Hand-over after the visit to an electronics retailer

They sell kits and boards to hobbyists and want their cartoon robot mascot as a small talking desk figure, for shop counters and as a gift. They expect to take 100 a year.

Their character sheet fixes the look: a box-shaped head and body, round eyes, a wide smile, two antennas, a lightning bolt on the chest, ribbed arms and legs, open round claws and domed shoes, in mint and blues.

What it must do:
- Greet at power-up, and play a sound when a button on its back is pressed.
- Light its smile while it talks.
- Turn its head by itself, at least 40° each way, and from one side to the other within half a second. People will also twist the head by hand.
- Go to sleep when laid on its back, without setting off its own button.
- Stand on its two feet. It needn't walk. Arms, claws, legs, feet and antennas are posed by hand and stay as set.
- Hold their props in a claw: shouldered round grips of 10 mm, up to 10 g, with the arm in any position.

Limits:
- No more than 200 mm high, 145 mm wide with the arms hanging, and 210 g.
- Four hours' use on a charge, charging by USB-C.
- Indoors, 10 to 35 °C.
- The controller keeps their standard board format, so that owners can swap in another: 50.8 × 22.86 mm, with four 2.54 mm holes on 45.72 × 17.78 mm.
- Owners must reach the board and the battery plug without tools.

For whoever takes this on: we have filament, resin and powder printers, a small mill and lathe, a laser cutter and a board assembly line. Outside we can call on moulders, casters, sheet-metal and spring makers, and the usual catalogue houses.

**Design reasoning**

**What the brief comes down to**

One joint is powered, the neck. Ten are set by hand: shoulders, wrists, hips, ankles and antennas.

- Head: I allow 55 g. As a box of 60 × 40 mm it has an inertia of 0.055 × (0.06² + 0.04²) / 12 = 2 × 10⁻⁵ kg m², and I double that for weight in the walls. Reaching 250°/s (4.4 rad/s) in 0.05 s then takes about 0.004 N m.
- Shoulder, arm level: a 10 g arm, taken at 30 mm to be safe, and a 10 g prop at 52 mm give 0.008 N m.
- The harder loads are a stalled motor and a hand that twists the head.

**Fitting the electronics behind a cartoon face**

1. **The torso is 70 × 60 × 45 mm.** The board stands upright beside the servo. Their widths, 22.9 mm and 33.6 mm with the servo's bracket, fit the 66.8 mm inside. The board's 50.8 mm fits the inside height of 56.8 mm. Its USB socket faces a slot in the floor, 57 mm above the desk.

2. **Head and torso are each a shell, open at the back, with one snap-on cover.** Splitting them into left and right halves would put a seam through the face and chest. A thumbnail notch opens each cover. Board, servo and button sit on the torso cover, so they can be fitted on the bench.

3. **All the plastic pieces we make ourselves are filament-printed.** There are 24 shapes, and moulding would need a tool for each at 100 robots a year. Powder-printed nylon would serve, but needs dyeing in several colours; filament brings its colour with it. PLA is stiff and softens near 55 °C, well above a 35 °C room. The LED bracket is PETG, because the LEDs warm it.

**Turning a head with wires through its neck**

4. **The servo stands beside the neck.** Directly under it, the shaft would block the way of seven wires for mouth light, speaker and power switch. In the head, the servo would take room there and send its own wires down too. The hollow neck tube has a 16.6 mm bore, and its screw boss leaves 14 mm. The 10.5 mm wide head plug passes through ready wired.

5. **Printed gears of 10 and 20 teeth, module 1.25, halve the speed.** A 9 g servo gives 0.16 N m at stall and 500°/s.
   - At the head: 0.16 × 2 × 0.85 = 0.27 N m peak, and a third of that, 0.09 N m, lasting. The need is 0.004 N m.
   - Centres are 19.06 mm apart, so the pinion works at a radius of 6.35 mm. Stall force is 0.16 / 0.00635 = 25 N.
   - Root stress over the shared 4 mm face, with a Lewis factor of 0.25, is 25 / (4 × 1.25 × 0.25) = 20 MPa. PLA bears about 50 MPa within a layer. A hand turning the head against the servo can load the teeth beyond a stall; that torque has to be measured and the teeth worked out for it.

6. **The neck has two plain bearings.** The roof's bearing is only 2.6 mm long. With 0.3 mm of play the tube could lean 6.6° in it, which would shift the gear by 2 mm in a mesh 2.5 mm deep. A collar glued into the roof reaches down to the gear and adds a second land, so that the two span 16 mm. The lower one takes about 36 N at stall, or 36 / (20 × 3) = 0.6 MPa, in PTFE grease.

7. **Hand twists end at a stop.** A lug on the gear ring meets ribs on the collar at 50° each way; software stops at 45°. Stop to stop, the servo turns 200° of its 270°, so its own end stops stay out of reach.

**Joints that stay where they are put**

8. **Foam washers give the friction.** A split plastic peg would creep and go slack. The shoulder washer, 8 × 12 × 2 mm, is pressed to 1.4 mm. At 140 kPa over 63 mm² it pushes with 9 N, for an estimated 0.03 N m against the 0.008 needed. Hard stops set the squeeze, not the assembler's hand.

9. **Wrists, hips and antennas work alike.** Each claw's flanged stem is shut between two arm halves. Each leg is held by a finger-tightened knob inside the torso. The ankles use a 13 × 2 mm O-ring, and a 2 mm vent through the sole lets trapped air out.

10. **The claw is a fixed open ring with a 10.4 mm bore.** A prop slides in endwise and rests on its shoulder. Turned over, a bare ring would let it slide out again, so a silicone dome, 6 mm wide and 2 mm high, stands in the bore and presses the grip against the jaws.
   - Squeezed 0.5 mm, at 3 MPa and a joint radius of 2.5 mm, it pushes by Hertz's formula with 4/3 × 3 × √2.5 × 0.5^1.5 = 2.2 N.
   - At an estimated friction of 0.5 that holds 1.1 N, against the prop's 0.1 N. If tolerances take 0.3 mm of the squeeze, 0.28 N is left.

**Light, sound and the back button**

11. **Eight addressable LEDs sit behind a solid, translucent smile.** The eyes are printed solid too, so that less light leaks through them. A 28 mm speaker fires through the top of the head.

12. **The button needs 3 N.** The whole robot weighs 1.8 N, so it can't press its own button when lying down. An accelerometer on the board senses that it lies on its back.

13. **The cell holds 1.2 Ah.** At an estimated mean of 0.9 W it lasts 1.2 × 3.7 / 0.9 = 4.9 hours.

**Making**

- Shells: face or chest on the bed, opening up, walls solid.
- Gears: flat, so that the teeth bend within the layers.
- Legs, neck tube and collar: upright, so that their running faces are round.
- Arm halves: joint face down.
- Shoes: solid, to keep the weight low.
- Controller and LED stick: FR4, from the board line.
- Bought: servo, speaker, button, slide switch, cell, plugs and sockets, foam tape and washers, silicone domes, cable tie, O-rings, dowels, screws and nuts.

**Assembly**

1. Glue the bolt into the chest and tape the cell behind it.
2. Fit legs, knobs, O-rings and shoes. Stick the domes into the claws. Close the arms round their claws, and screw them on from inside.
3. Glue the collar into the roof and grease it.
4. Build the head. Screw down tube and LED bracket, tie the seven wires, and snap on the cover with its switch.
5. Lower the head in, plug first. Slip the gear ring on from below and drive its screw through the open back.
6. Fit button, servo with pinion, and board to the torso cover. Plug in, the cell last.
7. Centre the servo, turn the head to its left stop and close the cover. The pinion rolls the head to straight ahead.

For service the cover lies beside the torso on its wires: the head's hang in a loop and the cell's lead lies folded.

**Check against the brief**

- Character sheet: every feature the brief names is modelled, in mint and blues; the retailer has still to judge the likeness.
- Height up to 200 mm: met, 180 mm to the antenna tips.
- Width up to 145 mm: met, 129 mm.
- Mass up to 210 g: estimated at 185 g, which counts on sparse infill in arms and legs; printed solid throughout, the robot would be over the limit. To be weighed.
- Head 40° each way: met, 45°.
- Side to side in half a second: 90 / 250 = 0.36 s plus starting, at the servo's rated speed; to be tested.
- Hand twisting: the stop keeps the servo off its own end stops, but up to there the hand drives the servo's gears backward. Both are to be tested.
- Poses stay as set: met by calculation at the shoulder, with 10 g in the claw; the friction of all joints is to be tested.
- A prop held with the arm in any position: met by calculation, 1.1 N against 0.1 N; to be tested upside down with 10 g.
- Greeting, sounds, lit smile and falling asleep: the hardware is provided for, though both boards are drawn bare; to be tested with the software.
- A sound when the back button is pressed: missed for a plain press, which tips the robot before the button gives; it works only when pinched, as the first weak spot shows.
- Standing on two feet: to be tested in all poses.
- Four hours: 4.9 by estimate; to be tested.
- Asleep on its back without pressing the button: met at rest with the present button, 3 N against 1.8 N. Set down hard, it can still press the button. So the software waits with each press until the accelerometer settles, and drops it if the robot lies on its back; to be tested.
- 10 to 35 °C: PLA has the margin; the warmth of servo, LEDs and charger inside is to be tested. The cell has a thermistor inside, on a third lead in the same plug, and the charger stops outside the cell's rated range; without it, a cell too warm or too cold would be charged all the same. That stop is to be tested too.
- USB-C: a slot for the plug and a charger on the board are provided for; to be tested.
- Access without tools: the cover has its notch and the plugs pull out by hand; the force that opens the snaps is to be tested.
- Board format: met in outline, 50.8 × 22.86 mm, and in the four 2.54 mm holes on 45.72 × 17.78 mm. Swapping isn't met yet: another board also needs sockets for the same plugs, and the same circuits behind them. Either these move to a carrier board that stays in the robot, or the retailer names the boards that must fit; I have yet to ask.

Weak spots, all still open:

- Pushing the back button alone tips the robot. With toes ahead, 1.8 × 25 / 75 = 0.6 N is enough. With toes out, which reach about 20 mm ahead, and both arms level forward with props, it takes only (1.8 × 0.02 − 2 × 0.008) / 0.075 = 0.27 N. It has to be pinched between back and chest. A lever microswitch tripping well under 0.27 N must replace it, to be tried in that pose, behind a printed key sunk below the back, where a flat desk can't press it; on a cushion, only the software keeps it quiet. The key's guide and the switch's mount, in the little room under the servo, have to be worked out with friction low enough for that force.
- At stall the gears push the torso cover with 25 N. Two ribs in the shell's corners take side thrust. Whether the snaps hold isn't shown: the teeth meet 13 mm off the middle, so the side nearer the pinion gets 25 × (33 + 13) / 66 = 17 N, and about 3 N more because the side thrust tilts the cover. Their release force has to be worked out, low enough for a thumbnail, and then tested.
- With all play taken up, the gears' contact ratio falls to just over 1. Print tolerances could take the rest; if the first prints show that, the neck's 0.3 mm of play must shrink or the centres move closer.
- The neck torques count on its grease. At three times the friction, with 45% lost instead of 15%, 0.16 × 2 × 0.55 = 0.18 N m would still turn the head; how long the grease lasts is to be tested.

The model that follows still has the 3 N button. I hold back its release until the lighter, sunk one is worked out, because the brief asks for a sound at a press, and a press alone tips the robot. The release also waits until boards can be swapped, which the brief asks for too.

design.py (build123d, millimetres) builds the pieces and their assembly, and ends with product, the parts list, where each made piece names the folder of its shop programs. Its other words: bodies: what moves as one, the first standing still; joins: how the copies of a body hold; joints: a tree, each at 0 in the pose drawn; holds_by: the pair that keeps a setting, or hand, or load; stops: copies that meet at the end of a range; couples: gears, screws, belts and cables; cables: drawn only; order: each copy with the way it comes from, and how far; show: about six seconds of the product at work; in_place: wound, tied or threaded where it sits; yearly: how many are made in a year; spec: the ratings, loads, sizes and flows of such a product; lead: screwed in along its way; drives: what moves each axis; tools: tool points with their payload. Part 1 of 2:

FILE: design.py
"""A printed desk robot that talks, lights its smile and turns its head."""

import math
from functools import cache

from build123d import *


neck_turn, neck_range, neck_stop = -33, 45, 50
left_swing, right_swing = -38, 160  # arms, from hanging
left_twist, right_twist = 0, -14  # claws
left_toe, right_toe = 44, -51
toe_in, toe_out = {"left": 81, "right": 91}, 2.5  # each shoe turns until it meets the other

# Fits, on diameter
play, glue_gap, push_fit, dowel_play, tight = 0.3, 0.2, 0.2, 0.1, 0.06
plug_grip = 0.03  # of the electrical plugs in their sockets
lead = 0.4  # lead-in chamfer

# Friction of the joints that are posed by hand: foam washers (bore, outside, free thickness) and an O-ring (bore, cord)
shoulder_washer, hip_washer, small_washer, squeeze = (8, 12, 2), (16, 20, 4), (4, 7, 2), 0.32
foam_kpa = 140  # at 30% squeeze
shoulder_gap, hip_gap, small_gap = (round(washer[2] * (1 - squeeze), 1) for washer in (shoulder_washer, hip_washer, small_washer))
ankle_ring, ankle_squeeze = (13, 2), 0.175

# Shells and covers
wall, edge_r, cover_depth = 1.6, 1.6, 3
ridge, ridge_w, catch_ramp = 0.7, 3, 0.5  # section of the snap: a ridge in the shell, a barbed lip on the cover
lip_root, lip_t, lip_reach, barb_from_corner = 2, 1.1, 5.6, 15  # the lip is stiff, and its barbs lie where the shell's wall can give
guide_t, guide_reach = 1.4, 2
notch_w, notch_t, notch_z = 10, 1.2, 20  # for a thumbnail, beside a barb of each cover
flange_t, flange_w = 0.8, 1  # behind the bolt, the eyes and the smile

# Torso; its origin is in its underside, on the neck axis
torso_w, torso_h, torso_d = 70, 60, 45
hip_z = 57
torso_front, torso_back = -torso_d / 2, torso_d / 2
torso_rim, torso_cover_in = torso_back - cover_depth, torso_back - wall
cone_base_d, cone_top_d, cone_h = 30, 24, 4
recess_d, recess_h = 28, 3
bolt_points = [(-11.7, 38.5), (-6.8, 38.5), (-10.3, 27.5), (-5.5, 27.5), (-9, 14.5), (8.2, 32), (3.8, 32), (8, 43.5), (3.8, 43.5), (8.5, 54.5), (-6, 54.5)]
bolt_proud = 1.8
usb_w, usb_h = 13, 7  # room for a USB-C plug's body

# Head; its origin is in its underside, on the neck axis
head_w, head_h, head_d = 60, 50, 40
neck_gap = 5
head_z = hip_z + torso_h + neck_gap
head_rim = (head_d - cover_depth) / 2
head_front, head_back = -head_rim, head_rim + cover_depth
head_cover_in = head_back - wall
eye_x, eye_z, eye_d, eye_proud, eye_rim, eye_dish = 14, 30, 18.4, 1, 1.4, 1.4
pupil_d, pupil_t, pupil_off, pupil_seat, glint_d, glint_off = 8, 1.2, 2, 0.4, 2, 2
gaze = 20  # the pupils sit low, and turned inward by this angle
smile_x, smile_end_z, smile_z, smile_w, smile_proud = 18.4, 14, 9.8, 6.8, 0.8
grille_r, grille_d = 7, 1.8
ear_z, ear_base_d, ear_top_d, ear_h, ear_crown = 27, 19.4, 11, 4.8, 0.4
eyelet_d, eyelet_t, antenna_l, antenna_d, antenna_root, ball_d = 10.4, 1.2, 29, 2, 3.6, 4
ear_pin_d, ear_cap_d, ear_cap_t = 4, 10, 1.8
ear_pin_grip, ear_glue_d, eyelet_room = 4, 2.4, 0.2  # the pin bottoms in the ear, and leaves the eyelet clear of it on the washer
antenna_x = head_w / 2 + ear_h + eyelet_room

# Arms; their origin is at the shoulder
shoulder_z = 45
arm_d, elbow_r, forearm_l = 14.4, 21.3, 20
arm_ribs, arm_rib_first, arm_rib_pitch, rib_r, rib_sunk = 6, 7, 8, 1, 0.2
shoulder_pin_d, shoulder_pin_l, shoulder_cap_d, shoulder_cap_t = 7.6, 7.6, 12, 1.6
shoulder_flats, shoulder_flats_l, shoulder_screw_l, shoulder_head_d, nut_wall = 6.2, 4.2, 12, 4.5, 1.6  # the pin is keyed in the arm, and screwed to a nut there
shoulder_socket, shoulder_head_sunk = shoulder_pin_l - wall - shoulder_gap, 1
dowel_d, dowel_l, dowel_runs = 2, 6, (17, 42)  # ISO 2338, between the halves; places along the arm
trap_w, trap_depth, trap_land, washer_lead = 0.8, 0.6, 0.8, 0.6  # a groove catches the glue before the wrist
claw_d, claw_bore, claw_w, claw_z, jaw_angle = 16.2, 10.4, 8.8, 10.6, 43
pad_d, pad_h, pad_seat = 6, 2, 4.4  # a silicone dome in the claw's bore: a 10 mm grip, lifted against the jaws, squeezes it by 0.5
stem_d, stem_l, stem_flange_d, stem_flange_t = 5.8, 3.4, 8.4, 1.2

# Legs and shoes
hip_x, leg_d = 16.5, 15.8
leg_ribs, leg_rib_pitch, hip_flange_d = 5, 7, 18.6
shoe_h, socket_depth, cuff_r = 20.4, 9.2, 1.3
groove_z, groove_w, detent = 3, 2.4, 0.3  # the O-ring lies in a groove above the leg's end, and snaps into a shallow one in the shoe
vent_d = 2  # through the sole, for the air that the O-ring shuts in the socket
ring_z = shoe_h - socket_depth + groove_z + groove_w / 2
groove_d = leg_d + play + 2 * detent - 2 * ankle_ring[1] * (1 - ankle_squeeze)
sole_l, sole_w, sole_ahead, welt_r = 43.6, 28.6, 3.2, 1.1
shoe_rows = [(0, 41.6, 26.6, 3.2), (4, 41, 26.4, 3.2), (8, 38.8, 25.6, 3.1), (12, 34.4, 24.2, 2.7), (15.5, 28, 22, 1.9), (19, 18.2, 18.2, 0)]  # height, length, width, ahead of the leg
bump_d, bump_z, bump_out, bump_blend = 8, 11.5, 14.6, 1
knob_d, knob_t, knob_lobes, knob_root_d, knob_notch_d = 23, 2.6, 6, 18.6, 8
thread_d, thread_depth, thread_pitch, thread_l = 11, 1, 3.2, 9.6  # round thread

# Neck; heights are from the torso's underside
tube_d, tube_bore, tube_l = 20, 16.6, 25.5
thrust_d, tube_flange_d = 22.4, 25.4  # the tube's step rides on the cone, and its flange takes the head's tilt off the tabs
tab_x, tab_w, tab_t = 18, 6.8, 2
tube_end = torso_h + neck_gap + wall + tab_t - tube_l
module, ring_teeth, pinion_teeth, pinion_shift, backlash = 1.25, 20, 10, 0.25, 0.2
ring_t, pinion_t, key_w = 4, 5, 1.8
ring_seat_d, ring_hub_d, ring_hub, ring_boss_w, wire_way = 19.4, 21.8, 0.6, 4.6, 14  # the ring's seat on the tube, its hub, and the boss inside for its screw
stop_angle, stop_w, stop_h, stop_rib_w = 135, 6.2, 3.6, 3  # a lug on the ring swings between two ribs on the collar
ring_r = module * (ring_teeth / 2 + 1)
ring_screw = Rot(0, 0, stop_angle) * Pos(ring_r, 0, ring_boss_w / 2) * Rot(0, 90, 0)  # on the ring; it faces the open back
tick_r, tick_size = 4.6, (3, 0.8, 0.4)  # timing mark on the pinion: it points along the servo, outward, when the head looks ahead
collar_d, collar_flange_t, collar_land, collar_key_w, collar_key_t, end_play = 23.4, 1.2, 3, 3, 1, 0.3
collar_seat = torso_h - wall + recess_h
collar_z = tube_end + ring_t + ring_hub + end_play  # the collar reaches down to the gear, as the neck's second bearing
gear_centres = module * ((ring_teeth + pinion_teeth) / 2 + pinion_shift)
gear_ratio = ring_teeth / pinion_teeth

# 9 g micro servo; z = 0 is the underside of its lugs
servo_l, servo_w, servo_below, servo_above, tower_d, tower_top = 22.8, 12.2, 15.9, 6.8, 11.8, 10.8
servo_lugs_l, servo_lug_t, servo_holes, servo_offset = 32.2, 2.5, 28, 5.4
spline_d, spline_l, spline_teeth, spline_depth = 4.8, 3.4, 20, 0.25
servo_stall, servo_speed = 0.16, 500  # N m and degrees a second, at the cell's voltage
neck_efficiency = 0.85  # teeth, step and both bearings run in PTFE grease, at a friction of 0.1: the mesh loses 3%, the bearings 12%

# Servo bracket, on the torso cover
bracket_t, bracket_w, bracket_h, bracket_reach, bracket_holes, bracket_hole_z = 2, 33.6, 7.6, 23, 25, 34.8
fork_t, fork_tip, nut_pocket = 4, 4.5, 1.6  # the fork bears the servo's stall torque
bracket_peg_d, bracket_peg_h, bracket_pegs = 3, 2.4, 12  # two pegs on the cover set the gears' centre distance
servo_y = torso_cover_in - bracket_reach
pinion_x = math.sqrt(gear_centres**2 - servo_y**2)
servo_x = pinion_x - servo_offset
pinion_z = tube_end - (pinion_t - ring_t) / 2
pinion_lift = 0.4  # over the servo's tower
servo_z = pinion_z - pinion_lift - tower_top

# Controller, in the Adafruit Feather outline; its USB socket is at -x
board_t = 1.6
feather_l, feather_w, feather_r, feather_hole_d = 50.8, 22.86, 2.54, 2.54
feather_holes = (45.72, 17.78)
feather_x, feather_z, post_d, post_h, peg_d = -19.8, 30, 5, 4, 2.2
clip_l, clip_root, clip_t, clip_hook, clip_sunk, clip_room = 8.5, 0.8, 0.5, 0.35, 0.8, 1.2
header_pitch, cell_pitch, blade_pitch = 2.54, 2, 1.25  # pin header, JST PH, Molex PicoBlade
blade_end, blade_w, blade_off, blade_h, blade_mated = 1.5, 3.2, 0.45, 4.2, 5.7
# Sockets: the middle of the row of pins, its turn, its pitch, and the nets from pin 1 on, which hold for pads and leads alike
sockets = {
    "cell": ((-13.3, -5), 0, cell_pitch, ("VBAT", "THERM", "GND")),
    "head": ((19.8, 1.8), 90, blade_pitch, ("SPKP", "SPKN", "EN", "EN_GND", "VLED", "GND", "NEO")),
    "servo": ((9.6, 8.9), 0, header_pitch, ("SERVO", "VEXT", "GND")),
    "button": ((8.1, -7.5), 180, blade_pitch, ("BUTTON", "GND")),
}

# LED stick and its bracket, in the head
stick_l, stick_w, stick_z, stick_holes, stick_hole_y, stick_hole_d = 51, 12.6, 12, 25.4, 3.6, 2.2
leds, led_pitch, led_row = 8, 5.7, -2.5
stick_pad_x, stick_pad_pitch = 24.15, 3.6
led_plate_h, led_plate_y, led_arch_d, lug_w = 15.6, -6, 18, 7.6

# Bought units
speaker_d, speaker_rim_t, speaker_t, seat_h, seat_gap = 28, 2.6, 4.5, 2.8, 16
button_z, button_d, bezel_d, bezel_h, button_l, plunger_d, button_travel = 18, 16, 18, 3, 13, 12.6, 1.5
switch_z, switch_size, switch_travel, switch_holes, switch_window = 19, (11.6, 4, 5.4), 2, 23.8, (11, 7.4)  # slide switch
switch_sunk, slider_w, holder_back, keeper_l, keeper_h = 0.8, 2, 1.2, 9, 4.4  # it lies behind the holder's front wall, and a rib on the cover shuts the pocket
cell_size, cell_z, tape_t = (62, 5, 34), 6, 1.2  # size and place of the cell
m2_hole, m25_hole, tapping_d, tapping_pilot = 2.4, 2.9, 2.2, 1.7
button_nut_size = (18, 2.5)
m2_nut_size, m25_nut_size = (4, 1.6), (5, 2)  # ISO 4032: across flats, height

# Wiring: in the neck the wires lie side by side, and a cable tie holds them to a tab on the LED bracket
wire_d, lane_pitch, lane_x, tie_w, tie_t, tab_head = 0.9, 1.1, -2.5, 2.5, 0.9, 1.6
neck_wires = len(sockets["head"][3])
bundle_w = (neck_wires - 1) * lane_pitch + wire_d
tie_z = wall + tab_t + led_plate_h + (tie_w + play) / 2

STANDING = (Align.CENTER, Align.CENTER, Align.MIN)
HANGING = (Align.CENTER, Align.CENTER, Align.MAX)


# ---------------------------------------------------------------- shared shapes


def rounded_box(width, height, y0, y1, closed):
    """A box with rounded edges, but for those round its open side; closed is 0 for the side at y0, -1 for that at y1."""
    with BuildPart() as box:
        with Locations((0, y0, 0)):
            Box(width, y1 - y0, height, align=(Align.CENTER, Align.MIN, Align.MIN))
        fillet(box.edges().filter_by(Axis.Y) + box.edges().group_by(Axis.Y)[closed], edge_r)
    return box.part


def shell(width, height, front, rim, ridge_l):
    """A box that is open at the back, with a snap ridge down each side of the opening."""
    x = width / 2 - wall
    with BuildPart() as box:
        add(rounded_box(width, height, front, rim, 0))
        with Locations((0, front + wall, wall)):
            Box(2 * x, rim - front, height - 2 * wall, align=(Align.CENTER, Align.MIN, Align.MIN), mode=Mode.SUBTRACT)
        with BuildSketch(Plane.XY.offset(height / 2)):
            Polygon((x, rim), (x - ridge, rim - 1), (x - ridge, rim - ridge_w), (x, rim - ridge_w - catch_ramp), align=None)
            mirror(about=Plane.YZ)
        extrude(amount=ridge_l / 2, both=True)
    return box.part


def cover(width, height, rim, lips, guides, notch):
    """A rimmed lid. lips: (side, from z, to z) snap behind the shell's ridges; guides: (top or bottom, from x, to x) locate it; notch: the side where it is lifted."""
    floor = rim + cover_depth - wall
    x = width / 2 - wall - ridge - 0.1
    with BuildPart() as lid:
        add(rounded_box(width, height, rim, rim + cover_depth, -1))
        with Locations((0, floor, wall)):
            Box(width - 2 * wall, cover_depth, height - 2 * wall, align=(Align.CENTER, Align.MAX, Align.MIN), mode=Mode.SUBTRACT)
        with Locations((notch * width / 2, rim, notch_z)):
            Box(2 * wall + lead, 2 * notch_t, notch_w, mode=Mode.SUBTRACT)
        lip = [(x, floor), (x - lip_root, floor), (x - lip_t, rim - 2), (x - lip_t, rim - lip_reach), (x, rim - lip_reach)]
        barb = [(x, rim - lip_reach), (x + ridge, rim - ridge_w - 2 * catch_ramp), (x + ridge, rim - ridge_w - catch_ramp), (x, rim - ridge_w)]
        for side, z0, z1 in lips:
            for section, low, high in ((lip, z0, z1), (barb, max(z0, barb_from_corner), min(z1, height - barb_from_corner))):
                with BuildSketch(Plane.XY.offset(low)):
                    Polygon(*[(side * u, v) for u, v in section[::side]], align=None)
                extrude(amount=high - low)
        for side, x0, x1 in guides:
            with Locations((x0, floor, height / 2 + side * (height / 2 - wall - play / 2 - guide_t / 2))):
                Box(x1 - x0, floor - rim + guide_reach, guide_t, align=(Align.MIN, Align.MAX, Align.CENTER))
    return lid.part


def bolt_outline(grow=0.0):
    with BuildSketch() as outline:
        Polygon(*bolt_points, align=None)
        fillet(outline.vertices(), 0.3)
        if grow:
            offset(amount=grow)
    return outline.sketch


def smile_outline(grow=0.0):
    with BuildSketch() as outline:
        with BuildLine(mode=Mode.PRIVATE) as middle:
            ThreePointArc((-smile_x, smile_end_z), (0, smile_z), (smile_x, smile_end_z))
        SlotArc(middle.wire(), smile_w + 2 * grow)
    return outline.sketch


def gear_outline(teeth, shift=0.0):
    """Involute teeth with a pressure angle of 20 degrees; one lies on +x."""
    pressure = math.radians(20)
    pitch_r = module * teeth / 2
    base_r, tip_r, root_r = pitch_r * math.cos(pressure), pitch_r + module * (1 + shift), pitch_r - module * (1.25 - shift)
    half = (module * (math.pi / 2 + 2 * shift * math.tan(pressure)) - backlash / 2) / (2 * pitch_r) + math.tan(pressure) - pressure

    def flank(r, side):
        roll = math.acos(min(base_r / r, 1))
        angle = side * (half - math.tan(roll) + roll)
        return r * math.cos(angle), r * math.sin(angle)

    radii = [base_r + (tip_r - base_r) * k / 5 for k in range(6)]
    with BuildSketch() as tooth:
        with BuildLine():
            for side in (1, -1):
                Line(flank(root_r - 0.5, side), flank(base_r, side))
                Spline(*[flank(r, side) for r in radii])
            ThreePointArc(flank(tip_r, -1), (tip_r, 0), flank(tip_r, 1))
            Line(flank(root_r - 0.5, 1), flank(root_r - 0.5, -1))
        make_face()
    with BuildSketch() as gear:
        Circle(root_r)
        with PolarLocations(0, teeth):
            add(tooth.sketch)
    return gear.sketch


def spline_outline(d):
    """The servo's output: 20 teeth, 4.8 across."""
    with BuildSketch() as outline:
        Polygon(*[Vector(d / 2 - k % 2 * spline_depth, 0).rotate(Axis.Z, 180 * k / spline_teeth) for k in range(2 * spline_teeth)], align=None)
    return outline.sketch


def round_thread(top, length, grow=0.0):
    """A right-hand round thread that runs down from z = top: an off-centre circle, twisted as it goes."""
    with BuildSketch() as section:
        with Locations((thread_depth / 2, 0)):
            Circle((thread_d - thread_depth + grow) / 2)
    turn = Solid.extrude_linear_with_rotation(section.face(), (0, 0, 0), (0, 0, -thread_pitch), 360)
    with BuildPart() as thread:
        with Locations(*[(0, 0, top - k * thread_pitch) for k in range(round(length / thread_pitch))]):
            add(turn)
    return thread.part


# ---------------------------------------------------------------- torso


def collar_key(grow=0.0):
    """A strip up the front of the collar's cone, which clocks it in the roof; z = 0 is the inside of the roof."""
    r = recess_d / 2 + collar_key_t - glue_gap / 2 + grow
    with BuildPart() as key:
        with BuildSketch(Plane.YZ):
            Polygon((-collar_d / 2 + lead, recess_h), (recess_h - r, recess_h), (-r, 0), (-r, -collar_flange_t), (-collar_d / 2 + lead, -collar_flange_t), align=None)
        extrude(amount=collar_key_w / 2 + grow, both=True)
    return key.part


def make_torso_shell():
    roof = torso_h - wall
    seat_r, bore_r = (collar_d + glue_gap) / 2, (tube_d + play) / 2
    with BuildPart() as torso:
        add(shell(torso_w, torso_h, torso_front, torso_rim, 46))
        with Locations((0, 0, torso_h)):
            Cone(cone_base_d / 2, cone_top_d / 2, cone_h, align=STANDING)
        with BuildSketch(Plane.XZ):  # the neck's upper bearing, and the collar's seat under it
            top = torso_h + cone_h
            Polygon((0, roof), (recess_d / 2, roof), (seat_r, roof + recess_d / 2 - seat_r), (seat_r, collar_seat), (bore_r, collar_seat), (bore_r, top), (0, top), align=None)
        revolve(axis=Axis.Z, mode=Mode.SUBTRACT)
        with Locations((0, 0, roof)):
            add(collar_key(glue_gap / 2), mode=Mode.SUBTRACT)
        extrude(Plane.XZ.offset(-torso_front) * bolt_outline(glue_gap / 2), -wall, mode=Mode.SUBTRACT)
        with Locations((0, 0, shoulder_z)):
            Cylinder((shoulder_pin_d + play) / 2, torso_w, rotation=(0, 90, 0), mode=Mode.SUBTRACT)
        with BuildSketch():
            with Locations((hip_x, 0), (-hip_x, 0)):
                Circle((leg_d + play) / 2)
            with Locations((feather_x, torso_cover_in - post_h - 2 * board_t)):
                RectangleRounded(usb_w, usb_h, 1.5)
        extrude(amount=wall, mode=Mode.SUBTRACT)
    return torso.part


def make_torso_cover():
    inside = Plane.XZ.offset(-torso_cover_in)
    board_top = torso_cover_in - post_h - board_t
    corner = torso_w / 2 - wall - push_fit / 2  # both guides end in the shell's stiff corners, which keep the gears' side thrust off the snaps
    with BuildPart() as lid:
        add(cover(torso_w, torso_h, torso_rim, lips=[(-1, 10, 21), (-1, 39, 50), (1, 8, 26), (1, 40, 52)], guides=[(1, -27, corner), (-1, -1, corner)], notch=1))  # lifted on this side, the pinion swings away from the ring
        guide_tips = lid.edges().filter_by_position(Axis.Y, torso_rim - guide_reach - lead, torso_rim - guide_reach + lead)
        chamfer(guide_tips.group_by(Axis.X)[-1], lead)
        for d, height in ((post_d, post_h), (peg_d, post_h + board_t + 0.6)):
            with BuildSketch(inside):
                with Locations((feather_x, feather_z)), GridLocations(*feather_holes[::-1], 2, 2):
                    Circle(d / 2)
            extrude(amount=height)
        edge = feather_w / 2 + 0.1
        hook, root = feather_w / 2 - clip_hook, torso_cover_in + clip_sunk
        with BuildSketch(inside):  # each clip stands on the thin floor of a pocket, which gives with it
            with Locations((feather_x, feather_z)), GridLocations(2 * edge + clip_root - 2 * clip_room, 0, 2, 1):
                Rectangle(clip_root + 4 * clip_room, clip_l + 2 * clip_room)
        extrude(amount=-clip_sunk, mode=Mode.SUBTRACT)
        clip = [(edge, root), (edge, board_top - 0.1), (hook, board_top - 0.15), (hook, board_top - 0.6), (edge, board_top - 2), (edge + clip_t, board_top - 2), (edge + clip_t, board_top), (edge + clip_root, root)]
        with BuildSketch(Plane.XY.offset(feather_z)):  # clips over the controller's long edges
            for side in (1, -1):
                Polygon(*[(feather_x + side * u, v) for u, v in clip[::side]], align=None)
        extrude(amount=clip_l / 2, both=True)
        with BuildSketch(inside):
            with Locations((servo_x, button_z)):
                Circle((button_d + play) / 2)
            with Locations((servo_x, bracket_hole_z)), GridLocations(bracket_holes, 0, 2, 1):
                Circle(m25_hole / 2)
        extrude(amount=-wall, mode=Mode.SUBTRACT)
        with BuildPart() as pegs:
            with Locations(inside), Locations((servo_x, bracket_hole_z)), GridLocations(bracket_pegs, 0, 2, 1):
                Cylinder(bracket_peg_d / 2, bracket_peg_h, align=STANDING)
            chamfer(pegs.edges().group_by(Axis.Y)[0], lead)
    return lid.part


def make_lightning_bolt():
    """z = 0 is the inside of the chest."""
    with BuildPart() as bolt:
        extrude(bolt_outline(), wall + bolt_proud)
        fillet(bolt.edges().group_by(Axis.Z)[-1], 0.25)
        extrude(bolt_outline(flange_w), -flange_t)
    return bolt.part


# ---------------------------------------------------------------- neck and drive


def make_neck_tube():
    """z = 0 is the head's underside."""
    top = wall + tab_t
    end, r, seat_r, seat_l = top - tube_l, tube_d / 2, ring_seat_d / 2, ring_t + ring_hub + play
    across = Plane.XZ.rotated((0, 0, stop_angle))
    with BuildPart() as tube:
        with BuildSketch(Plane.XY.offset(wall)):
            SlotCenterToCenter(2 * tab_x, tab_w)
            Circle(tube_flange_d / 2)
            with GridLocations(2 * tab_x, 0, 2, 1):
                Circle(m25_hole / 2, mode=Mode.SUBTRACT)
        extrude(amount=tab_t)
        with BuildSketch(Plane.XZ):
            step, seat = cone_h - neck_gap, end + seat_l
            Polygon((0, end), (seat_r - lead, end), (seat_r, end + lead), (seat_r, seat), (r, seat + r - seat_r), (r, step), (thrust_d / 2, step), (thrust_d / 2, top), (0, top), align=None)
        revolve(axis=Axis.Z)
        with Locations((0, 0, top)):
            Hole(tube_bore / 2)
        with BuildSketch(across):  # boss for the gear ring's screw
            inner, outer = wire_way - tube_bore / 2, tube_bore / 2 + lead
            Polygon((inner, end), (outer, end), (outer, end + ring_boss_w + outer - inner), (inner, end + ring_boss_w), align=None)
        extrude(amount=ring_boss_w / 2, both=True)
        with Locations(Pos(0, 0, end) * ring_screw):
            Cylinder(tapping_pilot / 2, ring_r, align=HANGING, mode=Mode.SUBTRACT)
        with BuildSketch(Plane.YZ):  # slits for the gear ring's keys
            half = (key_w + push_fit) / 2
            Polygon((-half - lead, end), (half + lead, end), (half, end + lead), (half, end + ring_t), (-half, end + ring_t), (-half, end + lead), align=None)
        extrude(amount=tube_d, both=True, mode=Mode.SUBTRACT)
    return tube.part


def make_neck_collar():
    """Glued in the roof's cone. The tube runs in its foot, just over the gear, and its waist holds the grease; z = 0 is the foot."""
    height, roof = collar_seat - collar_z, torso_h - wall - collar_z
    r, bore_r, flange_r = collar_d / 2, (tube_d + play) / 2, (recess_d - glue_gap) / 2
    with BuildPart() as collar:
        with BuildSketch():  # the ribs that stop the gear ring's lug
            for side in (1, -1):
                with Locations(Rot(0, 0, stop_angle + side * neck_stop) * Pos(ring_r, side * (stop_w + stop_rib_w) / 2)):
                    Rectangle(ring_r / 2, stop_rib_w, align=(Align.MAX, Align.CENTER))
            Circle(ring_r, mode=Mode.INTERSECT)
        extrude(amount=roof)
        with BuildSketch(Plane.XZ):
            under = roof - collar_flange_t
            Polygon((0, 0), (r - lead, 0), (r, lead), (r, under), (flange_r, under), (flange_r, roof), (r, roof + flange_r - r), (r, height), (0, height), align=None)
        revolve(axis=Axis.Z)
        with Locations((0, 0, roof)):
            add(collar_key())
        with BuildSketch(Plane.XZ):
            Polygon((0, 0), (bore_r, 0), (bore_r, collar_land), (bore_r + play, collar_land + 2 * play), (bore_r + play, height), (0, height), align=None)
        revolve(axis=Axis.Z, mode=Mode.SUBTRACT)
    return collar.part


def make_gear_ring():
    """Its keys carry the torque and stop it upward, a screw through its lug holds it on the tube, and its hub under the collar keeps the head on."""
    bore_r, top = (ring_seat_d + push_fit) / 2, ring_t + ring_hub
    with BuildPart() as ring:
        extrude(gear_outline(ring_teeth), ring_t)
        Cylinder(ring_hub_d / 2, top, align=STANDING)
        with BuildPart():  # the lug stands on two teeth that never reach the pinion
            with Locations(Rot(0, 0, stop_angle) * Pos(ring_r, 0)):
                Box(ring_r - bore_r, stop_w, ring_t + stop_h, align=(Align.MAX, Align.CENTER, Align.MIN))
            with Locations((0, 0, top)):
                Cylinder(collar_d / 2 + play, stop_h, align=STANDING, mode=Mode.SUBTRACT)
        with BuildSketch():
            Circle(bore_r)
            with GridLocations(tube_d, 0, 2, 1):
                Rectangle(tube_d - tube_bore, key_w, mode=Mode.SUBTRACT)
        extrude(amount=ring_t, mode=Mode.SUBTRACT)
        with BuildSketch(Plane.XZ):
            Polygon((0, ring_t), (bore_r, ring_t), (bore_r, top - play), (bore_r + play, top), (0, top), align=None)
        revolve(axis=Axis.Z, mode=Mode.SUBTRACT)
        with Locations(ring_screw):
            Cylinder(m2_hole / 2, ring_r / 2, align=HANGING, mode=Mode.SUBTRACT)
    return ring.part


def make_pinion():
    with BuildPart() as pinion:
        extrude(gear_outline(pinion_teeth, pinion_shift), pinion_t)
        extrude(spline_outline(spline_d - tight), spline_l - pinion_lift, mode=Mode.SUBTRACT)  # the teeth print blunt, and the servo's spline finishes them
        Hole(m2_hole / 2)
        with Locations((-tick_r, 0, pinion_t)):
            Box(*tick_size, align=HANGING, mode=Mode.SUBTRACT)
    return pinion.part


def make_servo_bracket():
    """An angle with a forked foot; its origin is in the middle of the servo, at the underside of the lugs, and its wall lies on the torso cover."""
    gap = servo_l + 2 * play
    leg_w = (bracket_w - gap) / 2
    with BuildPart() as bracket:
        with BuildSketch():
            with Locations((0, -fork_tip)):
                Rectangle(bracket_w, bracket_reach + fork_tip, align=(Align.CENTER, Align.MIN))
            with Locations((0, -2 * bracket_t)):
                SlotOverall(2 * bracket_reach, gap, rotation=90, mode=Mode.SUBTRACT)
            fillet(vertices().group_by(Axis.Y)[0], leg_w / 2 - 0.1)
            with GridLocations(servo_holes, 0, 2, 1):
                Circle(tapping_pilot / 2, mode=Mode.SUBTRACT)
        extrude(amount=-fork_t)
        with BuildSketch(Plane.XZ.offset(-bracket_reach)):  # clears the corners of the button's nut
            with Locations((0, button_z - servo_z)):
                Circle(button_nut_size[0] / math.sqrt(3) + lead)
        extrude(amount=button_nut_size[1] + lead, mode=Mode.SUBTRACT)
        with BuildSketch(Plane.XZ.offset(-bracket_reach)):
            Rectangle(bracket_w, bracket_h, align=(Align.CENTER, Align.MIN))
            fillet(vertices().group_by(Axis.Y)[-1], 2)
            with Locations((0, bracket_hole_z - servo_z)), GridLocations(bracket_holes, 0, 2, 1):
                Circle(m25_hole / 2, mode=Mode.SUBTRACT)
            with Locations((bracket_pegs / 2, bracket_hole_z - servo_z)):  # a hole and a slot for the cover's pegs
                Circle((bracket_peg_d + push_fit) / 2, mode=Mode.SUBTRACT)
                with Locations((-bracket_pegs, 0)):
                    SlotCenterToCenter(2 * play, bracket_peg_d + push_fit, mode=Mode.SUBTRACT)
        extrude(amount=bracket_t + nut_pocket)
        with BuildSketch(Plane.XZ.offset(bracket_t - bracket_reach)):  # pockets hold the nuts
            with Locations((0, bracket_hole_z - servo_z)), GridLocations(bracket_holes, 0, 2, 1):
                RegularPolygon((m25_nut_size[0] + glue_gap) / 2, 6, major_radius=False, rotation=30)
        extrude(amount=nut_pocket, mode=Mode.SUBTRACT)
    return bracket.part


# ---------------------------------------------------------------- head


def make_head_shell():
    roof = head_h - wall
    seat_r = (speaker_d + glue_gap) / 2
    with BuildPart() as box:
        add(shell(head_w, head_h, head_front, head_rim, 33))
        with BuildSketch(Plane.XY.offset(ear_z)):
            with BuildLine():
                base, top = (head_w / 2, ear_base_d / 2), (head_w / 2 + ear_h, ear_top_d / 2)
                SagittaArc(base, top, ear_crown)
                Polyline(top, (top[0], 0), (base[0], 0), base)
            make_face()
            mirror(about=Plane.YZ)
        revolve(axis=Axis((0, 0, ear_z), (1, 0, 0)))
        with Locations((0, 0, ear_z)):  # the pins are glued from inside, through these holes
            Cylinder(ear_glue_d / 2, head_w + 2 * ear_h, rotation=(0, 90, 0), mode=Mode.SUBTRACT)
        for side in (1, -1):  # seats of the antennas' washers and pins
            pin_r = (ear_pin_d + glue_gap) / 2
            with Locations(Plane((side * (antenna_x - small_gap), 0, ear_z), z_dir=(side, 0, 0))):
                Cylinder((small_washer[1] + play) / 2, small_gap, align=STANDING, mode=Mode.SUBTRACT)
                Cylinder(pin_r, ear_pin_grip, align=HANGING, mode=Mode.SUBTRACT)
                Cone(pin_r, pin_r + play, play, align=HANGING, mode=Mode.SUBTRACT)
        with BuildPart():  # two curved ribs locate the speaker
            with BuildSketch(Plane.XZ):
                Polygon((seat_r, roof), (seat_r, roof - seat_h), (seat_r + 1.2, roof - seat_h), (seat_r + 1.2 + seat_h, roof), align=None)
            revolve(axis=Axis.Z)
            Box(seat_gap, head_d, 2 * head_h, mode=Mode.SUBTRACT)
        with BuildSketch(Plane.XZ.offset(-head_front)):
            with Locations((0, eye_z)), GridLocations(2 * eye_x, 0, 2, 1):
                Circle((eye_d + glue_gap) / 2)
            add(smile_outline(glue_gap / 2))
        extrude(amount=-wall, mode=Mode.SUBTRACT)
        with BuildSketch(Plane.XY.offset(roof)):
            Circle(grille_d / 2)
            with PolarLocations(grille_r, 6, 30):
                Circle(grille_d / 2)
        extrude(amount=wall, mode=Mode.SUBTRACT)
        with BuildSketch():
            Circle((thrust_d + play) / 2)
            with GridLocations(2 * tab_x, 0, 2, 1):
                Circle(m25_hole / 2)
        extrude(amount=wall, mode=Mode.SUBTRACT)
    return box.part


def make_head_cover():
    with BuildPart() as lid:
        add(cover(head_w, head_h, head_rim, lips=[(-1, 10, 40), (1, 10, 40)], guides=[(1, -15, 15), (-1, -15, 15)], notch=-1))
        with BuildSketch(Plane.XZ.offset(-head_cover_in)):
            with Locations((0, switch_z)):
                RectangleRounded(*switch_window, 0.5)
                with GridLocations(switch_holes, 0, 2, 1):
                    Circle(m25_hole / 2)
        extrude(amount=-wall, mode=Mode.SUBTRACT)
        near, root = switch_z + switch_size[1] / 2 + play, switch_z + switch_window[1] / 2 + play
        with BuildSketch(Plane.YZ):  # the rib that shuts the switch in its holder
            y = head_cover_in
            Polygon((y, root), (y, root + guide_t), (y - keeper_h, root + guide_t), (y - keeper_h, near), (y - bracket_t, near), align=None)
        extrude(amount=keeper_l / 2, both=True)
    return lid.part


def make_eye():
    """A dish with a raised rim; z = 0 is the inside of the face."""
    r, top = eye_d / 2, wall + eye_proud
    floor = top - eye_dish
    with BuildPart() as eye:
        with BuildSketch(Plane.XZ) as section:
            Polygon((0, -flange_t), (r + flange_w, -flange_t), (r + flange_w, 0), (r, 0), (r, top), (r - eye_rim + 0.2, top), (r - eye_rim - 0.6, floor), (0, floor), align=None)
            fillet(section.vertices().group_by(Axis.Y)[-1], 0.6)
        revolve(axis=Axis.Z)
        with Locations((0, -pupil_off, floor - pupil_seat)):
            Cylinder((pupil_d + glue_gap) / 2, pupil_seat, align=STANDING, mode=Mode.SUBTRACT)
    return eye.part


def make_pupil():
    """The eye's white shows through its hole as a glint."""
    with BuildPart() as pupil:
        Cylinder(pupil_d / 2, pupil_t, align=STANDING)
        fillet(pupil.edges().sort_by(Axis.Z)[-1], 0.5)
        with Locations((0, glint_off, pupil_t)):
            Hole(glint_d / 2)
    return pupil.part


def make_mouth_diffuser():
    """z = 0 is the inside of the face."""
    with BuildPart() as mouth:
        extrude(smile_outline(), wall + smile_proud)
        fillet(mouth.edges().group_by(Axis.Z)[-1], 0.7)
        extrude(smile_outline(flange_w), -flange_t)
    return mouth.part


def make_antenna():
    """Flat on the side toward the head."""
    with BuildPart() as antenna:
        with Locations((0, antenna_l / 2, antenna_d / 3)):
            Cylinder(antenna_d / 2, antenna_l, rotation=(90, 0, 0))
        with Locations((0, antenna_l, antenna_d / 3)):
            Sphere(ball_d / 2)
        split(bisect_by=Plane.XY)
        with Locations((0, 0, eyelet_t)):
            Cylinder(eyelet_d / 2, antenna_d, align=STANDING, mode=Mode.SUBTRACT)
        with BuildSketch():
            Circle(eyelet_d / 2)
            Polygon((-antenna_root / 2, eyelet_d / 2 - 1), (antenna_root / 2, eyelet_d / 2 - 1), (0, eyelet_d), align=None)
        extrude(amount=eyelet_t)
        Hole((ear_pin_d + play) / 2)
    return antenna.part


def make_ear_pin():
    """z = 0 is under the cap."""
    with BuildPart() as pin:
        Cylinder(ear_pin_d / 2, eyelet_t + small_gap + ear_pin_grip, align=HANGING)
        chamfer(pin.edges().sort_by(Axis.Z)[0], lead)
        Cylinder(ear_cap_d / 2, ear_cap_t, align=STANDING)
        chamfer(pin.edges().sort_by(Axis.Z)[-1], lead)
    return pin.part


def make_led_bracket():
    """In the head's coordinates: two lugs on the neck screws, an arch for the wires, and a tab for their tie."""
    foot = wall + tab_t
    with BuildPart() as bracket:
        with BuildSketch(Plane.XZ.offset(-led_plate_y)):
            with Locations((0, foot)):
                Rectangle(2 * tab_x + lug_w, led_plate_h, align=(Align.CENTER, Align.MIN))
            fillet(vertices().group_by(Axis.Y)[-1], 1.5)
            with Locations((0, tie_z)):
                Rectangle(bundle_w, tie_w + play)
                with Locations((0, (tie_w + play + tab_head) / 2)):
                    RectangleRounded(bundle_w + 2 * tab_head, tab_head, lead)
            with Locations((0, foot - 1)):
                Circle(led_arch_d / 2, mode=Mode.SUBTRACT)
            with Locations((0, stick_z + stick_hole_y)), GridLocations(stick_holes, 0, 2, 1):
                Circle(m2_hole / 2, mode=Mode.SUBTRACT)
        extrude(amount=-bracket_t)
        with BuildSketch(Plane.XY.offset(foot)):
            with GridLocations(2 * tab_x, 0, 2, 1):
                Rectangle(lug_w, -led_plate_y, align=(Align.CENTER, Align.MAX))
                Circle(lug_w / 2)
                Circle(m25_hole / 2, mode=Mode.SUBTRACT)
        extrude(amount=bracket_t + nut_pocket)
        with BuildSketch(Plane.XY.offset(foot + bracket_t)):  # pockets hold the nuts
            with GridLocations(2 * tab_x, 0, 2, 1):
                RegularPolygon((m25_nut_size[0] + glue_gap) / 2, 6, major_radius=False, rotation=30)
        extrude(amount=nut_pocket, mode=Mode.SUBTRACT)
    return bracket.part


def make_switch_holder():
    """A pocket with two ears, which takes the switch from +y; z = 0 lies on the head cover"""
    length, width, depth = switch_size
    across, from_side = width + 2 * wall, (Align.CENTER, Align.MIN, Align.MIN)
    with BuildPart() as holder:
        with BuildSketch():
            Rectangle(switch_holes + across, across)
            chamfer(vertices(), wall)
            with GridLocations(switch_holes, 0, 2, 1):
                Circle(m25_hole / 2, mode=Mode.SUBTRACT)
        extrude(amount=bracket_t)
        Box(length + 2 * wall, across, switch_sunk + depth + push_fit + holder_back, align=STANDING)
        with Locations((0, -(width + play) / 2, switch_sunk)):  # the switch, and the way of its tags
            Box(length + play, across, depth + push_fit, align=from_side, mode=Mode.SUBTRACT)
            Box(length - 3, across, 2 * depth, align=from_side, mode=Mode.SUBTRACT)
        with Locations((0, -slider_w / 2 - play, 0)):  # the slider's slot
            Box(slider_w + switch_travel + 4 * play, across, switch_sunk, align=from_side, mode=Mode.SUBTRACT)
        with Locations((0, width / 2, 0)):  # room for the cover's rib
            Box(length + play, across, switch_sunk, align=from_side, mode=Mode.SUBTRACT)
    return holder.part


# ---------------------------------------------------------------- limbs


def along_arm(run):
    """The section of the arm at that length from the shoulder."""
    turn = min(run / elbow_r, math.pi / 2)
    centre = (elbow_r * math.sin(turn), 0, elbow_r * (math.cos(turn) - 1) - (run - turn * elbow_r))
    return Plane(centre, x_dir=(math.sin(turn), 0, math.cos(turn)), z_dir=(math.cos(turn), 0, -math.sin(turn)))


@cache
def whole_arm():
    """A ribbed tube that leaves the shoulder along x and ends hanging, with the pin's socket and the claw's seat."""
    wrist = Plane((elbow_r, 0, -elbow_r - forearm_l))
    with BuildPart() as arm:
        with BuildLine(Plane.XZ) as path:
            JernArc((0, 0), (1, 0), elbow_r, -90)
            Line((elbow_r, -elbow_r), (elbow_r, -elbow_r - forearm_l))
        with BuildSketch(Plane.YZ):
            Circle(arm_d / 2)
        sweep(path=path.wire())
        fillet(arm.edges().sort_by(Axis.Z)[0], 1)
        for k in range(arm_ribs):
            with Locations(along_arm(arm_rib_first + k * arm_rib_pitch)):
                Torus(arm_d / 2 - rib_sunk, rib_r)
        socket_r = (shoulder_pin_d + push_fit) / 2
        with BuildSketch(Plane.YZ):  # the pin bottoms here, which sets its washer's squeeze
            Circle(socket_r)
            Rectangle(arm_d, shoulder_flats + push_fit, mode=Mode.INTERSECT)
        extrude(amount=shoulder_socket, mode=Mode.SUBTRACT)
        with Locations(Plane.YZ):
            Cylinder(socket_r, shoulder_socket - shoulder_flats_l + lead, align=STANDING, mode=Mode.SUBTRACT)
            Cone(socket_r + lead, socket_r, lead, align=STANDING, mode=Mode.SUBTRACT)
            Cylinder(m25_hole / 2, shoulder_screw_l + shoulder_head_sunk - wall - shoulder_gap + 1, align=STANDING, mode=Mode.SUBTRACT)
        with BuildSketch(Plane.YZ.offset(shoulder_socket + nut_wall)):  # the halves shut the nut in
            RegularPolygon((m25_nut_size[0] + play) / 2, 6, major_radius=False)
        extrude(amount=m25_nut_size[1] + play, mode=Mode.SUBTRACT)
        with Locations(wrist):
            Cylinder((stem_d + play) / 2, stem_l, align=STANDING, mode=Mode.SUBTRACT)
        with Locations(wrist.offset(stem_l)):  # groove for the claw's flange, and a seat for the washer behind it
            Cylinder(stem_flange_d / 2 + play, stem_flange_t + play, align=STANDING, mode=Mode.SUBTRACT)
            Cylinder((small_washer[1] + play) / 2, stem_flange_t + small_gap, align=STANDING, mode=Mode.SUBTRACT)
        seat_l = stem_l + stem_flange_t + small_gap
        with Locations(wrist.offset(seat_l)):  # eases the washer into its seat
            Box(small_washer[1], washer_lead * math.sqrt(2), washer_lead * math.sqrt(2), rotation=(45, 0, 0), mode=Mode.SUBTRACT)
        with BuildSketch(Plane.XZ):  # the glue trap, round three sides of the claw's seat
            width, height = stem_flange_d + 2 * (play + trap_land), seat_l + washer_lead
            with Locations((elbow_r, wrist.origin.Z + trap_land)):
                Rectangle(width + 2 * trap_w, height + trap_w, align=(Align.CENTER, Align.MIN))
                Rectangle(width, height, align=(Align.CENTER, Align.MIN), mode=Mode.SUBTRACT)
        extrude(amount=trap_depth, both=True, mode=Mode.SUBTRACT)
        with Locations(*[along_arm(run).origin for run in dowel_runs]):
            Cylinder((dowel_d + dowel_play) / 2, dowel_l + 2 * play, rotation=(90, 0, 0), mode=Mode.SUBTRACT)
    return arm.part


def make_arm_half_a():
    with BuildPart() as half:
        add(whole_arm())
        split(bisect_by=Plane.XZ)
    return half.part


def make_arm_half_b():
    with BuildPart() as half:
        mirror(make_arm_half_a(), about=Plane.XZ)
        upper, lower = (along_arm(run).origin for run in dowel_runs)
        with BuildSketch(Plane(upper, x_dir=lower - upper, z_dir=(0, 1, 0))):  # the upper dowel has a slot
            SlotCenterToCenter(2 * play, dowel_d + push_fit)
        extrude(amount=dowel_l / 2 + play, both=True, mode=Mode.SUBTRACT)
    return half.part


def make_shoulder_pin():
    """z = 0 is under the cap."""
    with BuildPart() as pin:
        Cylinder(shoulder_cap_d / 2, shoulder_cap_t, align=STANDING)
        chamfer(pin.edges().sort_by(Axis.Z)[-1], lead)
        Cylinder(shoulder_pin_d / 2, shoulder_pin_l, align=HANGING)
        with Locations((0, 0, -shoulder_pin_l)), GridLocations(shoulder_flats + shoulder_pin_d, 0, 2, 1):
            Box(shoulder_pin_d, shoulder_pin_d, shoulder_flats_l, align=STANDING, mode=Mode.SUBTRACT)
        chamfer(pin.edges().group_by(Axis.Z)[0], lead)
        Hole(m25_hole / 2)
        with Locations((0, 0, shoulder_cap_t)):
            Hole((shoulder_head_d + play) / 2, shoulder_cap_t + shoulder_head_sunk)
    return pin.part


def make_claw():
    """z = 0 is the end of the arm; the stem's flange is shut in between the arm's halves."""
    foot, spread = -stem_l - stem_flange_t, claw_d * math.tan(math.radians(jaw_angle))
    flare_r, flare_z = 5.2, 4.6
    with BuildPart() as claw:
        with BuildSketch(Plane.XZ):
            Polygon((0, foot), (stem_flange_d / 2, foot), (stem_flange_d / 2, -stem_l), (stem_d / 2, -stem_l), (stem_d / 2, 0.5), (flare_r, flare_z), (0, flare_z), align=None)
        revolve(axis=Axis.Z)
        Box(claw_d, claw_w, 2 * claw_d, mode=Mode.INTERSECT)
        with BuildPart() as jaws:
            with BuildSketch(Plane.XZ):
                with Locations((0, claw_z)):
                    Circle(claw_d / 2)
                    Circle(claw_bore / 2, mode=Mode.SUBTRACT)
                Polygon((0, claw_z), (spread, claw_z + claw_d), (-spread, claw_z + claw_d), align=None, mode=Mode.SUBTRACT)
            extrude(amount=claw_w / 2, both=True)
            fillet(jaws.edges().filter_by(GeomType.CIRCLE), lead)
        with Locations((0, 0, pad_seat)):  # seat of the silicone dome
            Cylinder((pad_d + push_fit) / 2, claw_bore / 2, align=STANDING, mode=Mode.SUBTRACT)
    return claw.part


def make_leg():
    """z = 0 is the torso's underside, which rests on the flange; the knob locks against the leg's top."""
    r, foot, top = leg_d / 2, shoe_h - socket_depth - hip_z, wall + hip_gap
    flange, root, low = hip_flange_d / 2, groove_d / 2, foot + groove_z
    with BuildPart() as leg:
        with BuildSketch(Plane.XZ):
            Polygon((0, foot), (r - lead, foot), (r, foot + lead), (r, low), (root, low), (root, low + groove_w), (r, low + groove_w + r - root), (r, r - flange - 0.8), (flange, -0.6), (flange, 0), (r, 0), (r, top - lead), (r - lead, top), (0, top), align=None)
            with Locations(*[(r - rib_sunk, -leg_rib_pitch * k) for k in range(1, leg_ribs + 1)]):
                Circle(rib_r)
        revolve(axis=Axis.Z)
        add(round_thread(top, thread_l + thread_pitch, play), mode=Mode.SUBTRACT)
    return leg.part


def make_hip_knob():
    """z = 0 bears on the leg's top, high enough for a USB plug to pass under the lobes."""
    with BuildPart() as knob:
        with BuildSketch():
            Circle(knob_d / 2)
            with PolarLocations((knob_root_d + knob_notch_d) / 2, knob_lobes):
                Circle(knob_notch_d / 2, mode=Mode.SUBTRACT)
            fillet(vertices(), 1.5)
        extrude(amount=knob_t)
        chamfer(knob.edges().group_by(Axis.Z)[-1], lead)
        add(round_thread(0, thread_l))
        with BuildSketch(Plane.XZ):  # the thread's lead-in
            root, crest = thread_d / 2 - thread_depth - lead, thread_d / 2 + lead
            Polygon((root, -thread_l), (crest, -thread_l), (crest, crest - root - thread_l), align=None)
        revolve(axis=Axis.Z, mode=Mode.SUBTRACT)
    return knob.part


def make_shoe():
    """The toe points to -y."""
    with BuildPart() as shoe:
        for z, length, width, ahead in shoe_rows:
            with BuildSketch(Plane.XY.offset(z)):
                with Locations((0, -ahead)):
                    Ellipse(length / 2, width / 2, rotation=90)
        loft()
        with BuildPart() as welt:
            with BuildSketch():
                with Locations((0, -sole_ahead)):
                    Ellipse(sole_l / 2, sole_w / 2, rotation=90)
            extrude(amount=2 * welt_r)
            fillet(welt.edges().sort_by(Axis.Z)[-1], welt_r)
            chamfer(welt.edges().sort_by(Axis.Z)[0], lead)
        with Locations((0, 0, shoe_h - cuff_r)):
            Torus(leg_d / 2 + cuff_r - rib_sunk, cuff_r)
        with BuildPart() as bumps:
            with Locations((0, 0, bump_z)):
                Cylinder(bump_d / 2, 2 * bump_out, rotation=(0, 90, 0))
            fillet(bumps.edges().filter_by(GeomType.CIRCLE), 2)
        fillet(shoe.edges(Select.NEW), bump_blend)
        with Locations((0, 0, shoe_h)):
            Hole((leg_d + play) / 2, socket_depth)
            Hole(vent_d / 2)
        with Locations((0, 0, ring_z)):
            Torus((leg_d + play - groove_w) / 2 + detent, groove_w / 2, mode=Mode.SUBTRACT)
    return shoe.part


# ---------------------------------------------------------------- boards, bare


def make_controller_board():
    with BuildPart() as board:
        with BuildSketch():
            RectangleRounded(feather_l, feather_w, feather_r)
            with GridLocations(*feather_holes, 2, 2):
                Circle(feather_hole_d / 2, mode=Mode.SUBTRACT)
        extrude(amount=board_t)
    return board.part


def make_led_stick():
    with BuildPart() as board:
        with BuildSketch():
            RectangleRounded(stick_l, stick_w, 1)
            with Locations((0, stick_hole_y)), GridLocations(stick_holes, 0, 2, 1):
                Circle(stick_hole_d / 2, mode=Mode.SUBTRACT)
        extrude(amount=board_t)
    return board.part


# ---------------------------------------------------------------- bought parts


def make_servo_case():
    with BuildPart() as case:
        with Locations((0, 0, -servo_below)):
            Box(servo_l, servo_w, servo_below + servo_above, align=STANDING)
        fillet(case.edges().filter_by(Axis.Z), 0.8)
        with BuildSketch():
            RectangleRounded(servo_lugs_l, servo_w - 0.4, 0.8)
            with GridLocations(servo_holes, 0, 2, 1):
                Circle(tapping_d / 2 + 0.05, mode=Mode.SUBTRACT)
        extrude(amount=servo_lug_t)
        with BuildSketch(Plane.XY.offset(servo_above)):
            with Locations((servo_offset, 0)):
                Circle(tower_d / 2)
            with Locations((servo_offset - tower_d / 2, 0)):
                Circle(2.8)
        extrude(amount=tower_top - servo_above)
        with Locations((servo_offset, 0, tower_top)):
            Hole(spline_d / 2 + 0.05, 3)
    return case.part


def make_servo_output():
    """z = 0 is the top of the servo's tower."""
    with BuildPart() as shaft:
        with Locations((0, 0, -3)):
            Cylinder(spline_d / 2, 3, align=STANDING)
        extrude(spline_outline(spline_d), spline_l)
        with Locations((0, 0, spline_l)):
            Hole(1, 4.5)
    return shaft.part


def make_speaker():
    """z = 0 is its face."""
    with BuildPart() as speaker:
        with BuildSketch(Plane.XZ):
            r = speaker_d / 2
            Polygon((0, -speaker_t), (7, -speaker_t), (7, -speaker_rim_t), (r, -speaker_rim_t), (r, 0), (r - 1.5, 0), (r - 1.5, -0.8), (0, -1.2), align=None)
        revolve(axis=Axis.Z)
        with Locations((0, 10.5, -speaker_rim_t)):  # solder tags
            Box(8, 3, 0.6, align=HANGING)
    return speaker.part


def make_button_body():
    """z = 0 is the outside of the panel."""
    with BuildPart() as button:
        Cylinder(bezel_d / 2, bezel_h, align=STANDING)
        chamfer(button.edges().sort_by(Axis.Z)[-1], 0.8)
        Cylinder(button_d / 2, 8, align=HANGING)
        Cylinder(button_d / 2 - 1.5, button_l, align=HANGING)
        with Locations((0, 0, -button_l)), GridLocations(6, 0, 2, 1):
            Box(0.5, 2.8, 4, align=HANGING)
        with Locations((0, 0, bezel_h)):
            Hole(plunger_d / 2 + 0.1, bezel_h + 2 + button_travel)
    return button.part

def make_button_plunger():
    with BuildPart() as plunger:
        with Locations((0, 0, -2)):
            Cylinder(plunger_d / 2, bezel_h + 4.5, align=STANDING)
        fillet(plunger.edges().sort_by(Axis.Z)[-1], 1)
    return plunger.part


def make_switch_body():
    """z = 0 is its face."""
    length, width, depth = switch_size
    with BuildPart() as switch:
        Box(length, width, depth, align=HANGING)
        with Locations((0, 0, -depth)), GridLocations(2.54, 0, 3, 1):
            Box(0.5, 0.8, 4, align=HANGING)
        Box(slider_w + switch_travel, slider_w + 0.1, 2, align=HANGING, mode=Mode.SUBTRACT)
    return switch.part


def make_switch_slider():
    with BuildPart() as slider:
        with Locations((0, 0, -2)):
            Box(slider_w, slider_w, 6, align=STANDING)
    return slider.part


def make_cell():
    with BuildPart() as cell:
        Box(*cell_size, align=(Align.CENTER, Align.MIN, Align.MIN))
        fillet(cell.edges().filter_by(Axis.X), 1.5)
    return cell.part


def make_foam_tape():
    with BuildPart() as tape:
        Box(12, tape_t, 25, align=(Align.CENTER, Align.MIN, Align.CENTER))
    return tape.part


def foam_washer(bore, outside, thickness):
    """At its free thickness, about z = 0."""
    with BuildPart() as washer:
        Cylinder(outside / 2, thickness)
        Hole(bore / 2)
    return washer.part


def make_ankle_ring():
    with BuildPart() as ring:
        Torus(sum(ankle_ring) / 2, ankle_ring[1] / 2)
    return ring.part


def make_claw_pad():
    """A dome; z = 0 is its sticky side."""
    r = (pad_d**2 / 4 + pad_h**2) / (2 * pad_h)
    with BuildPart() as pad:
        with Locations((0, 0, pad_h - r)):
            Sphere(r)
        split(bisect_by=Plane.XY)
    return pad.part


def make_cable_tie():
    """Drawn tight round the bracket's tab and the flat bundle, with its tail cut off."""
    depth = bracket_t + wire_d
    with BuildPart() as tie:
        with BuildSketch():
            RectangleRounded(bundle_w + 2 * tie_t, depth + 2 * tie_t, tie_t)
            Rectangle(bundle_w, depth, mode=Mode.SUBTRACT)
        extrude(amount=tie_w / 2, both=True)
        with Locations((0, (depth + tie_t) / 2, 0)):
            Box(4.4, 3.6, 4.4, align=(Align.CENTER, Align.MIN, Align.CENTER))
    return tie.part


def make_servo_header():
    with BuildPart() as header:
        Box(3 * header_pitch, header_pitch, header_pitch, align=STANDING)
        with GridLocations(header_pitch, 0, 3, 1):
            Box(0.64, 0.64, 8.5, align=STANDING)
    return header.part


def make_servo_plug():
    """JR style: its two bevelled edges show the way round."""
    with BuildPart() as plug:
        Box(3 * header_pitch + 0.2, header_pitch + 0.1, 14, align=STANDING)
        chamfer(plug.edges().filter_by(Axis.Z).group_by(Axis.Y)[0], 0.6)
        with GridLocations(header_pitch, 0, 3, 1):
            Box(0.64, 0.64 - plug_grip, 6.5, align=STANDING, mode=Mode.SUBTRACT)
    return plug.part


def make_cell_socket():
    """JST S3B-PH-K; its origin is at its middle pin, and it opens toward -y."""
    with BuildPart() as socket:
        with Locations((0, 1.35, 0)):
            Box(7.9, 7.6, 4.8, align=(Align.CENTER, Align.MAX, Align.MIN))
        with Locations((0, -1.25, 0.6)):
            Box(6.7, 5, 3.4, align=(Align.CENTER, Align.MAX, Align.MIN), mode=Mode.SUBTRACT)
            Box(1.2, 5, 4.2, align=(Align.CENTER, Align.MAX, Align.MIN), mode=Mode.SUBTRACT)
    return socket.part


def make_cell_plug():
    """JST PHR-3, with its key, in the socket's coordinates."""
    with BuildPart() as plug:
        with Locations((0, -1.25, 0.6)):
            Box(6.7 + plug_grip, 6.85, 3.4, align=(Align.CENTER, Align.MAX, Align.MIN))
            Box(1.1, 6.85, 4.2, align=(Align.CENTER, Align.MAX, Align.MIN))
        with Locations((0, -7.1, 0.3)):
            Box(7.8, 1, 4.5, align=(Align.CENTER, Align.MAX, Align.MIN))
    return plug.part


def blade_socket(name):
    """Molex PicoBlade 53047; its origin is in the middle of its pins, and a slot in one wall is its key."""
    length = (len(sockets[name][3]) - 1) * blade_pitch + 2 * blade_end
    with BuildPart() as socket:
        with Locations((0, blade_off, 0)):
            Box(length, blade_w, blade_h, align=STANDING)
        with Locations((0, blade_off, 1)):
            Box(length - 1, blade_w - 1, blade_h, align=STANDING, mode=Mode.SUBTRACT)
            Box(length - 2.5, blade_w, blade_h, align=(Align.CENTER, Align.MIN, Align.MIN), mode=Mode.SUBTRACT)
    return socket.part


def blade_plug(name):
    """Molex PicoBlade 51021, with its key, in the socket's coordinates."""
    length = (len(sockets[name][3]) - 1) * blade_pitch + 2 * blade_end
    with BuildPart() as plug:
        with Locations((0, blade_off, 1)):
            Box(length - 1 + plug_grip, blade_w - 1, blade_mated - 1, align=STANDING)
            Box(length - 2.6, blade_w / 2, blade_mated - 1, align=(Align.CENTER, Align.MIN, Align.MIN))
        with Locations((0, blade_off, blade_mated)):
            Box(length, blade_w, 1, align=HANGING)
    return plug.part


def cap_screw(d, length, head_d, key):
    """ISO 4762"""
    with BuildPart() as screw:
        Cylinder(head_d / 2, d, align=STANDING)
        chamfer(screw.edges().sort_by(Axis.Z)[-1], 0.1 * d)
        Cylinder(d / 2, length, align=HANGING)
        chamfer(screw.edges().sort_by(Axis.Z)[0], 0.12 * d)
        with BuildSketch(Plane.XY.offset(d)):
            RegularPolygon(key / 2, 6, major_radius=False)
        extrude(amount=-0.55 * d, mode=Mode.SUBTRACT)
    return screw.part


def make_arm_dowel():
    with BuildPart() as dowel:
        Cylinder(dowel_d / 2, dowel_l, align=STANDING)
        chamfer(dowel.edges().filter_by(GeomType.CIRCLE), 0.2)
    return dowel.part


def pan_screw(d, length, pointed=False):
    """ISO 7045, or with a point a tapping screw."""
    head_d, head_h = {2: (4, 1.6), 2.2: (4.2, 1.8), 2.5: (5, 2.1)}[d]
    with BuildPart() as screw:
        Cylinder(head_d / 2, head_h, align=STANDING)
        fillet(screw.edges().sort_by(Axis.Z)[-1], 0.55 * head_h)
        Cylinder(d / 2, length, align=HANGING)
        chamfer(screw.edges().sort_by(Axis.Z)[0], 0.4 * d if pointed else 0.12 * d)
        with Locations((0, 0, head_h)), PolarLocations(0, 2, angular_range=180):
            Box(d, d / 4, head_h / 2, align=HANGING, mode=Mode.SUBTRACT)
    return screw.part


def hex_nut(d, across, height):
    with BuildPart() as nut:
        with BuildSketch():
            RegularPolygon(across / 2, 6, major_radius=False, rotation=30)
            Circle(d / 2, mode=Mode.SUBTRACT)
        extrude(amount=height)
    return nut.part


# ---------------------------------------------------------------- places

SIDES = {"left": 1, "right": -1}
FORWARD, BACKWARD, DOWNWARD = Rot(90, 0, 0), Rot(-90, 0, 0), Rot(180, 0, 0)  # where a piece's z points

torso = Pos(0, 0, hip_z)
head = Pos(0, 0, head_z) * Rot(0, 0, neck_turn)
face = head * Pos(0, head_front + wall, 0) * FORWARD
eyes = [face * Pos(side * eye_x, eye_z) * Rot(0, 0, -side * gaze) for side in SIDES.values()]
pupils = [at * Pos(0, -pupil_off, wall + eye_proud - eye_dish - pupil_seat) * Rot(0, 0, turn) for at, turn in zip(eyes, (-10, 45))]
ears = [head * Location(Plane((side * antenna_x, 0, ear_z), x_dir=(0, side, 0), z_dir=(side, 0, 0))) for side in SIDES.values()]
shoulders = [torso * Pos(side * torso_w / 2, 0, shoulder_z) * Rot(swing, 0, 0) * Rot(0, 0, 90 - 90 * side) for side, swing in zip(SIDES.values(), (left_swing, right_swing))]
shoulder_pins = [at * Pos(-wall - shoulder_gap, 0, 0) * Rot(0, -90, 0) for at in shoulders]
wrists = [at * Pos(elbow_r, 0, -elbow_r - forearm_l) * DOWNWARD * Rot(0, 0, twist) for at, twist in zip(shoulders, (left_twist, right_twist))]
small_washers = [at * Pos(0, 0, -stem_l - stem_flange_t - small_gap / 2) for at in wrists] + [at * Pos(0, 0, -small_gap / 2) for at in ears]
hips = [torso * Pos(side * hip_x, 0, 0) for side in SIDES.values()]
feet = [Pos(side * hip_x, 0, 0) * Rot(0, 0, toe) for side, toe in zip(SIDES.values(), (left_toe, right_toe))]

mesh_line = math.degrees(math.atan2(servo_y, pinion_x))
pinion_turn = mesh_line + 180 + 180 / pinion_teeth - gear_ratio * (neck_turn - mesh_line)
gear_ring = torso * Pos(0, 0, tube_end) * Rot(0, 0, neck_turn)
servo = torso * Pos(servo_x, servo_y, servo_z)
pinion = torso * Pos(pinion_x, servo_y, pinion_z) * Rot(0, 0, pinion_turn)
controller = torso * Location(Plane((feather_x, torso_cover_in - post_h, feather_z), x_dir=(0, 0, 1), z_dir=(0, -1, 0)))
socket_at = {name: controller * Pos(*at, board_t) * Rot(0, 0, turn) for name, (at, turn, pitch, nets) in sockets.items()}
button = torso * Pos(servo_x, torso_back, button_z) * BACKWARD
cell = torso * Pos(0, torso_front + wall + tape_t, cell_z)
speaker = head * Pos(0, 0, head_h - wall)
stick = head * Pos(0, led_plate_y, stick_z) * FORWARD
holder = head * Pos(0, head_cover_in, switch_z) * BACKWARD
switch = holder * Pos(0, 0, -switch_sunk)
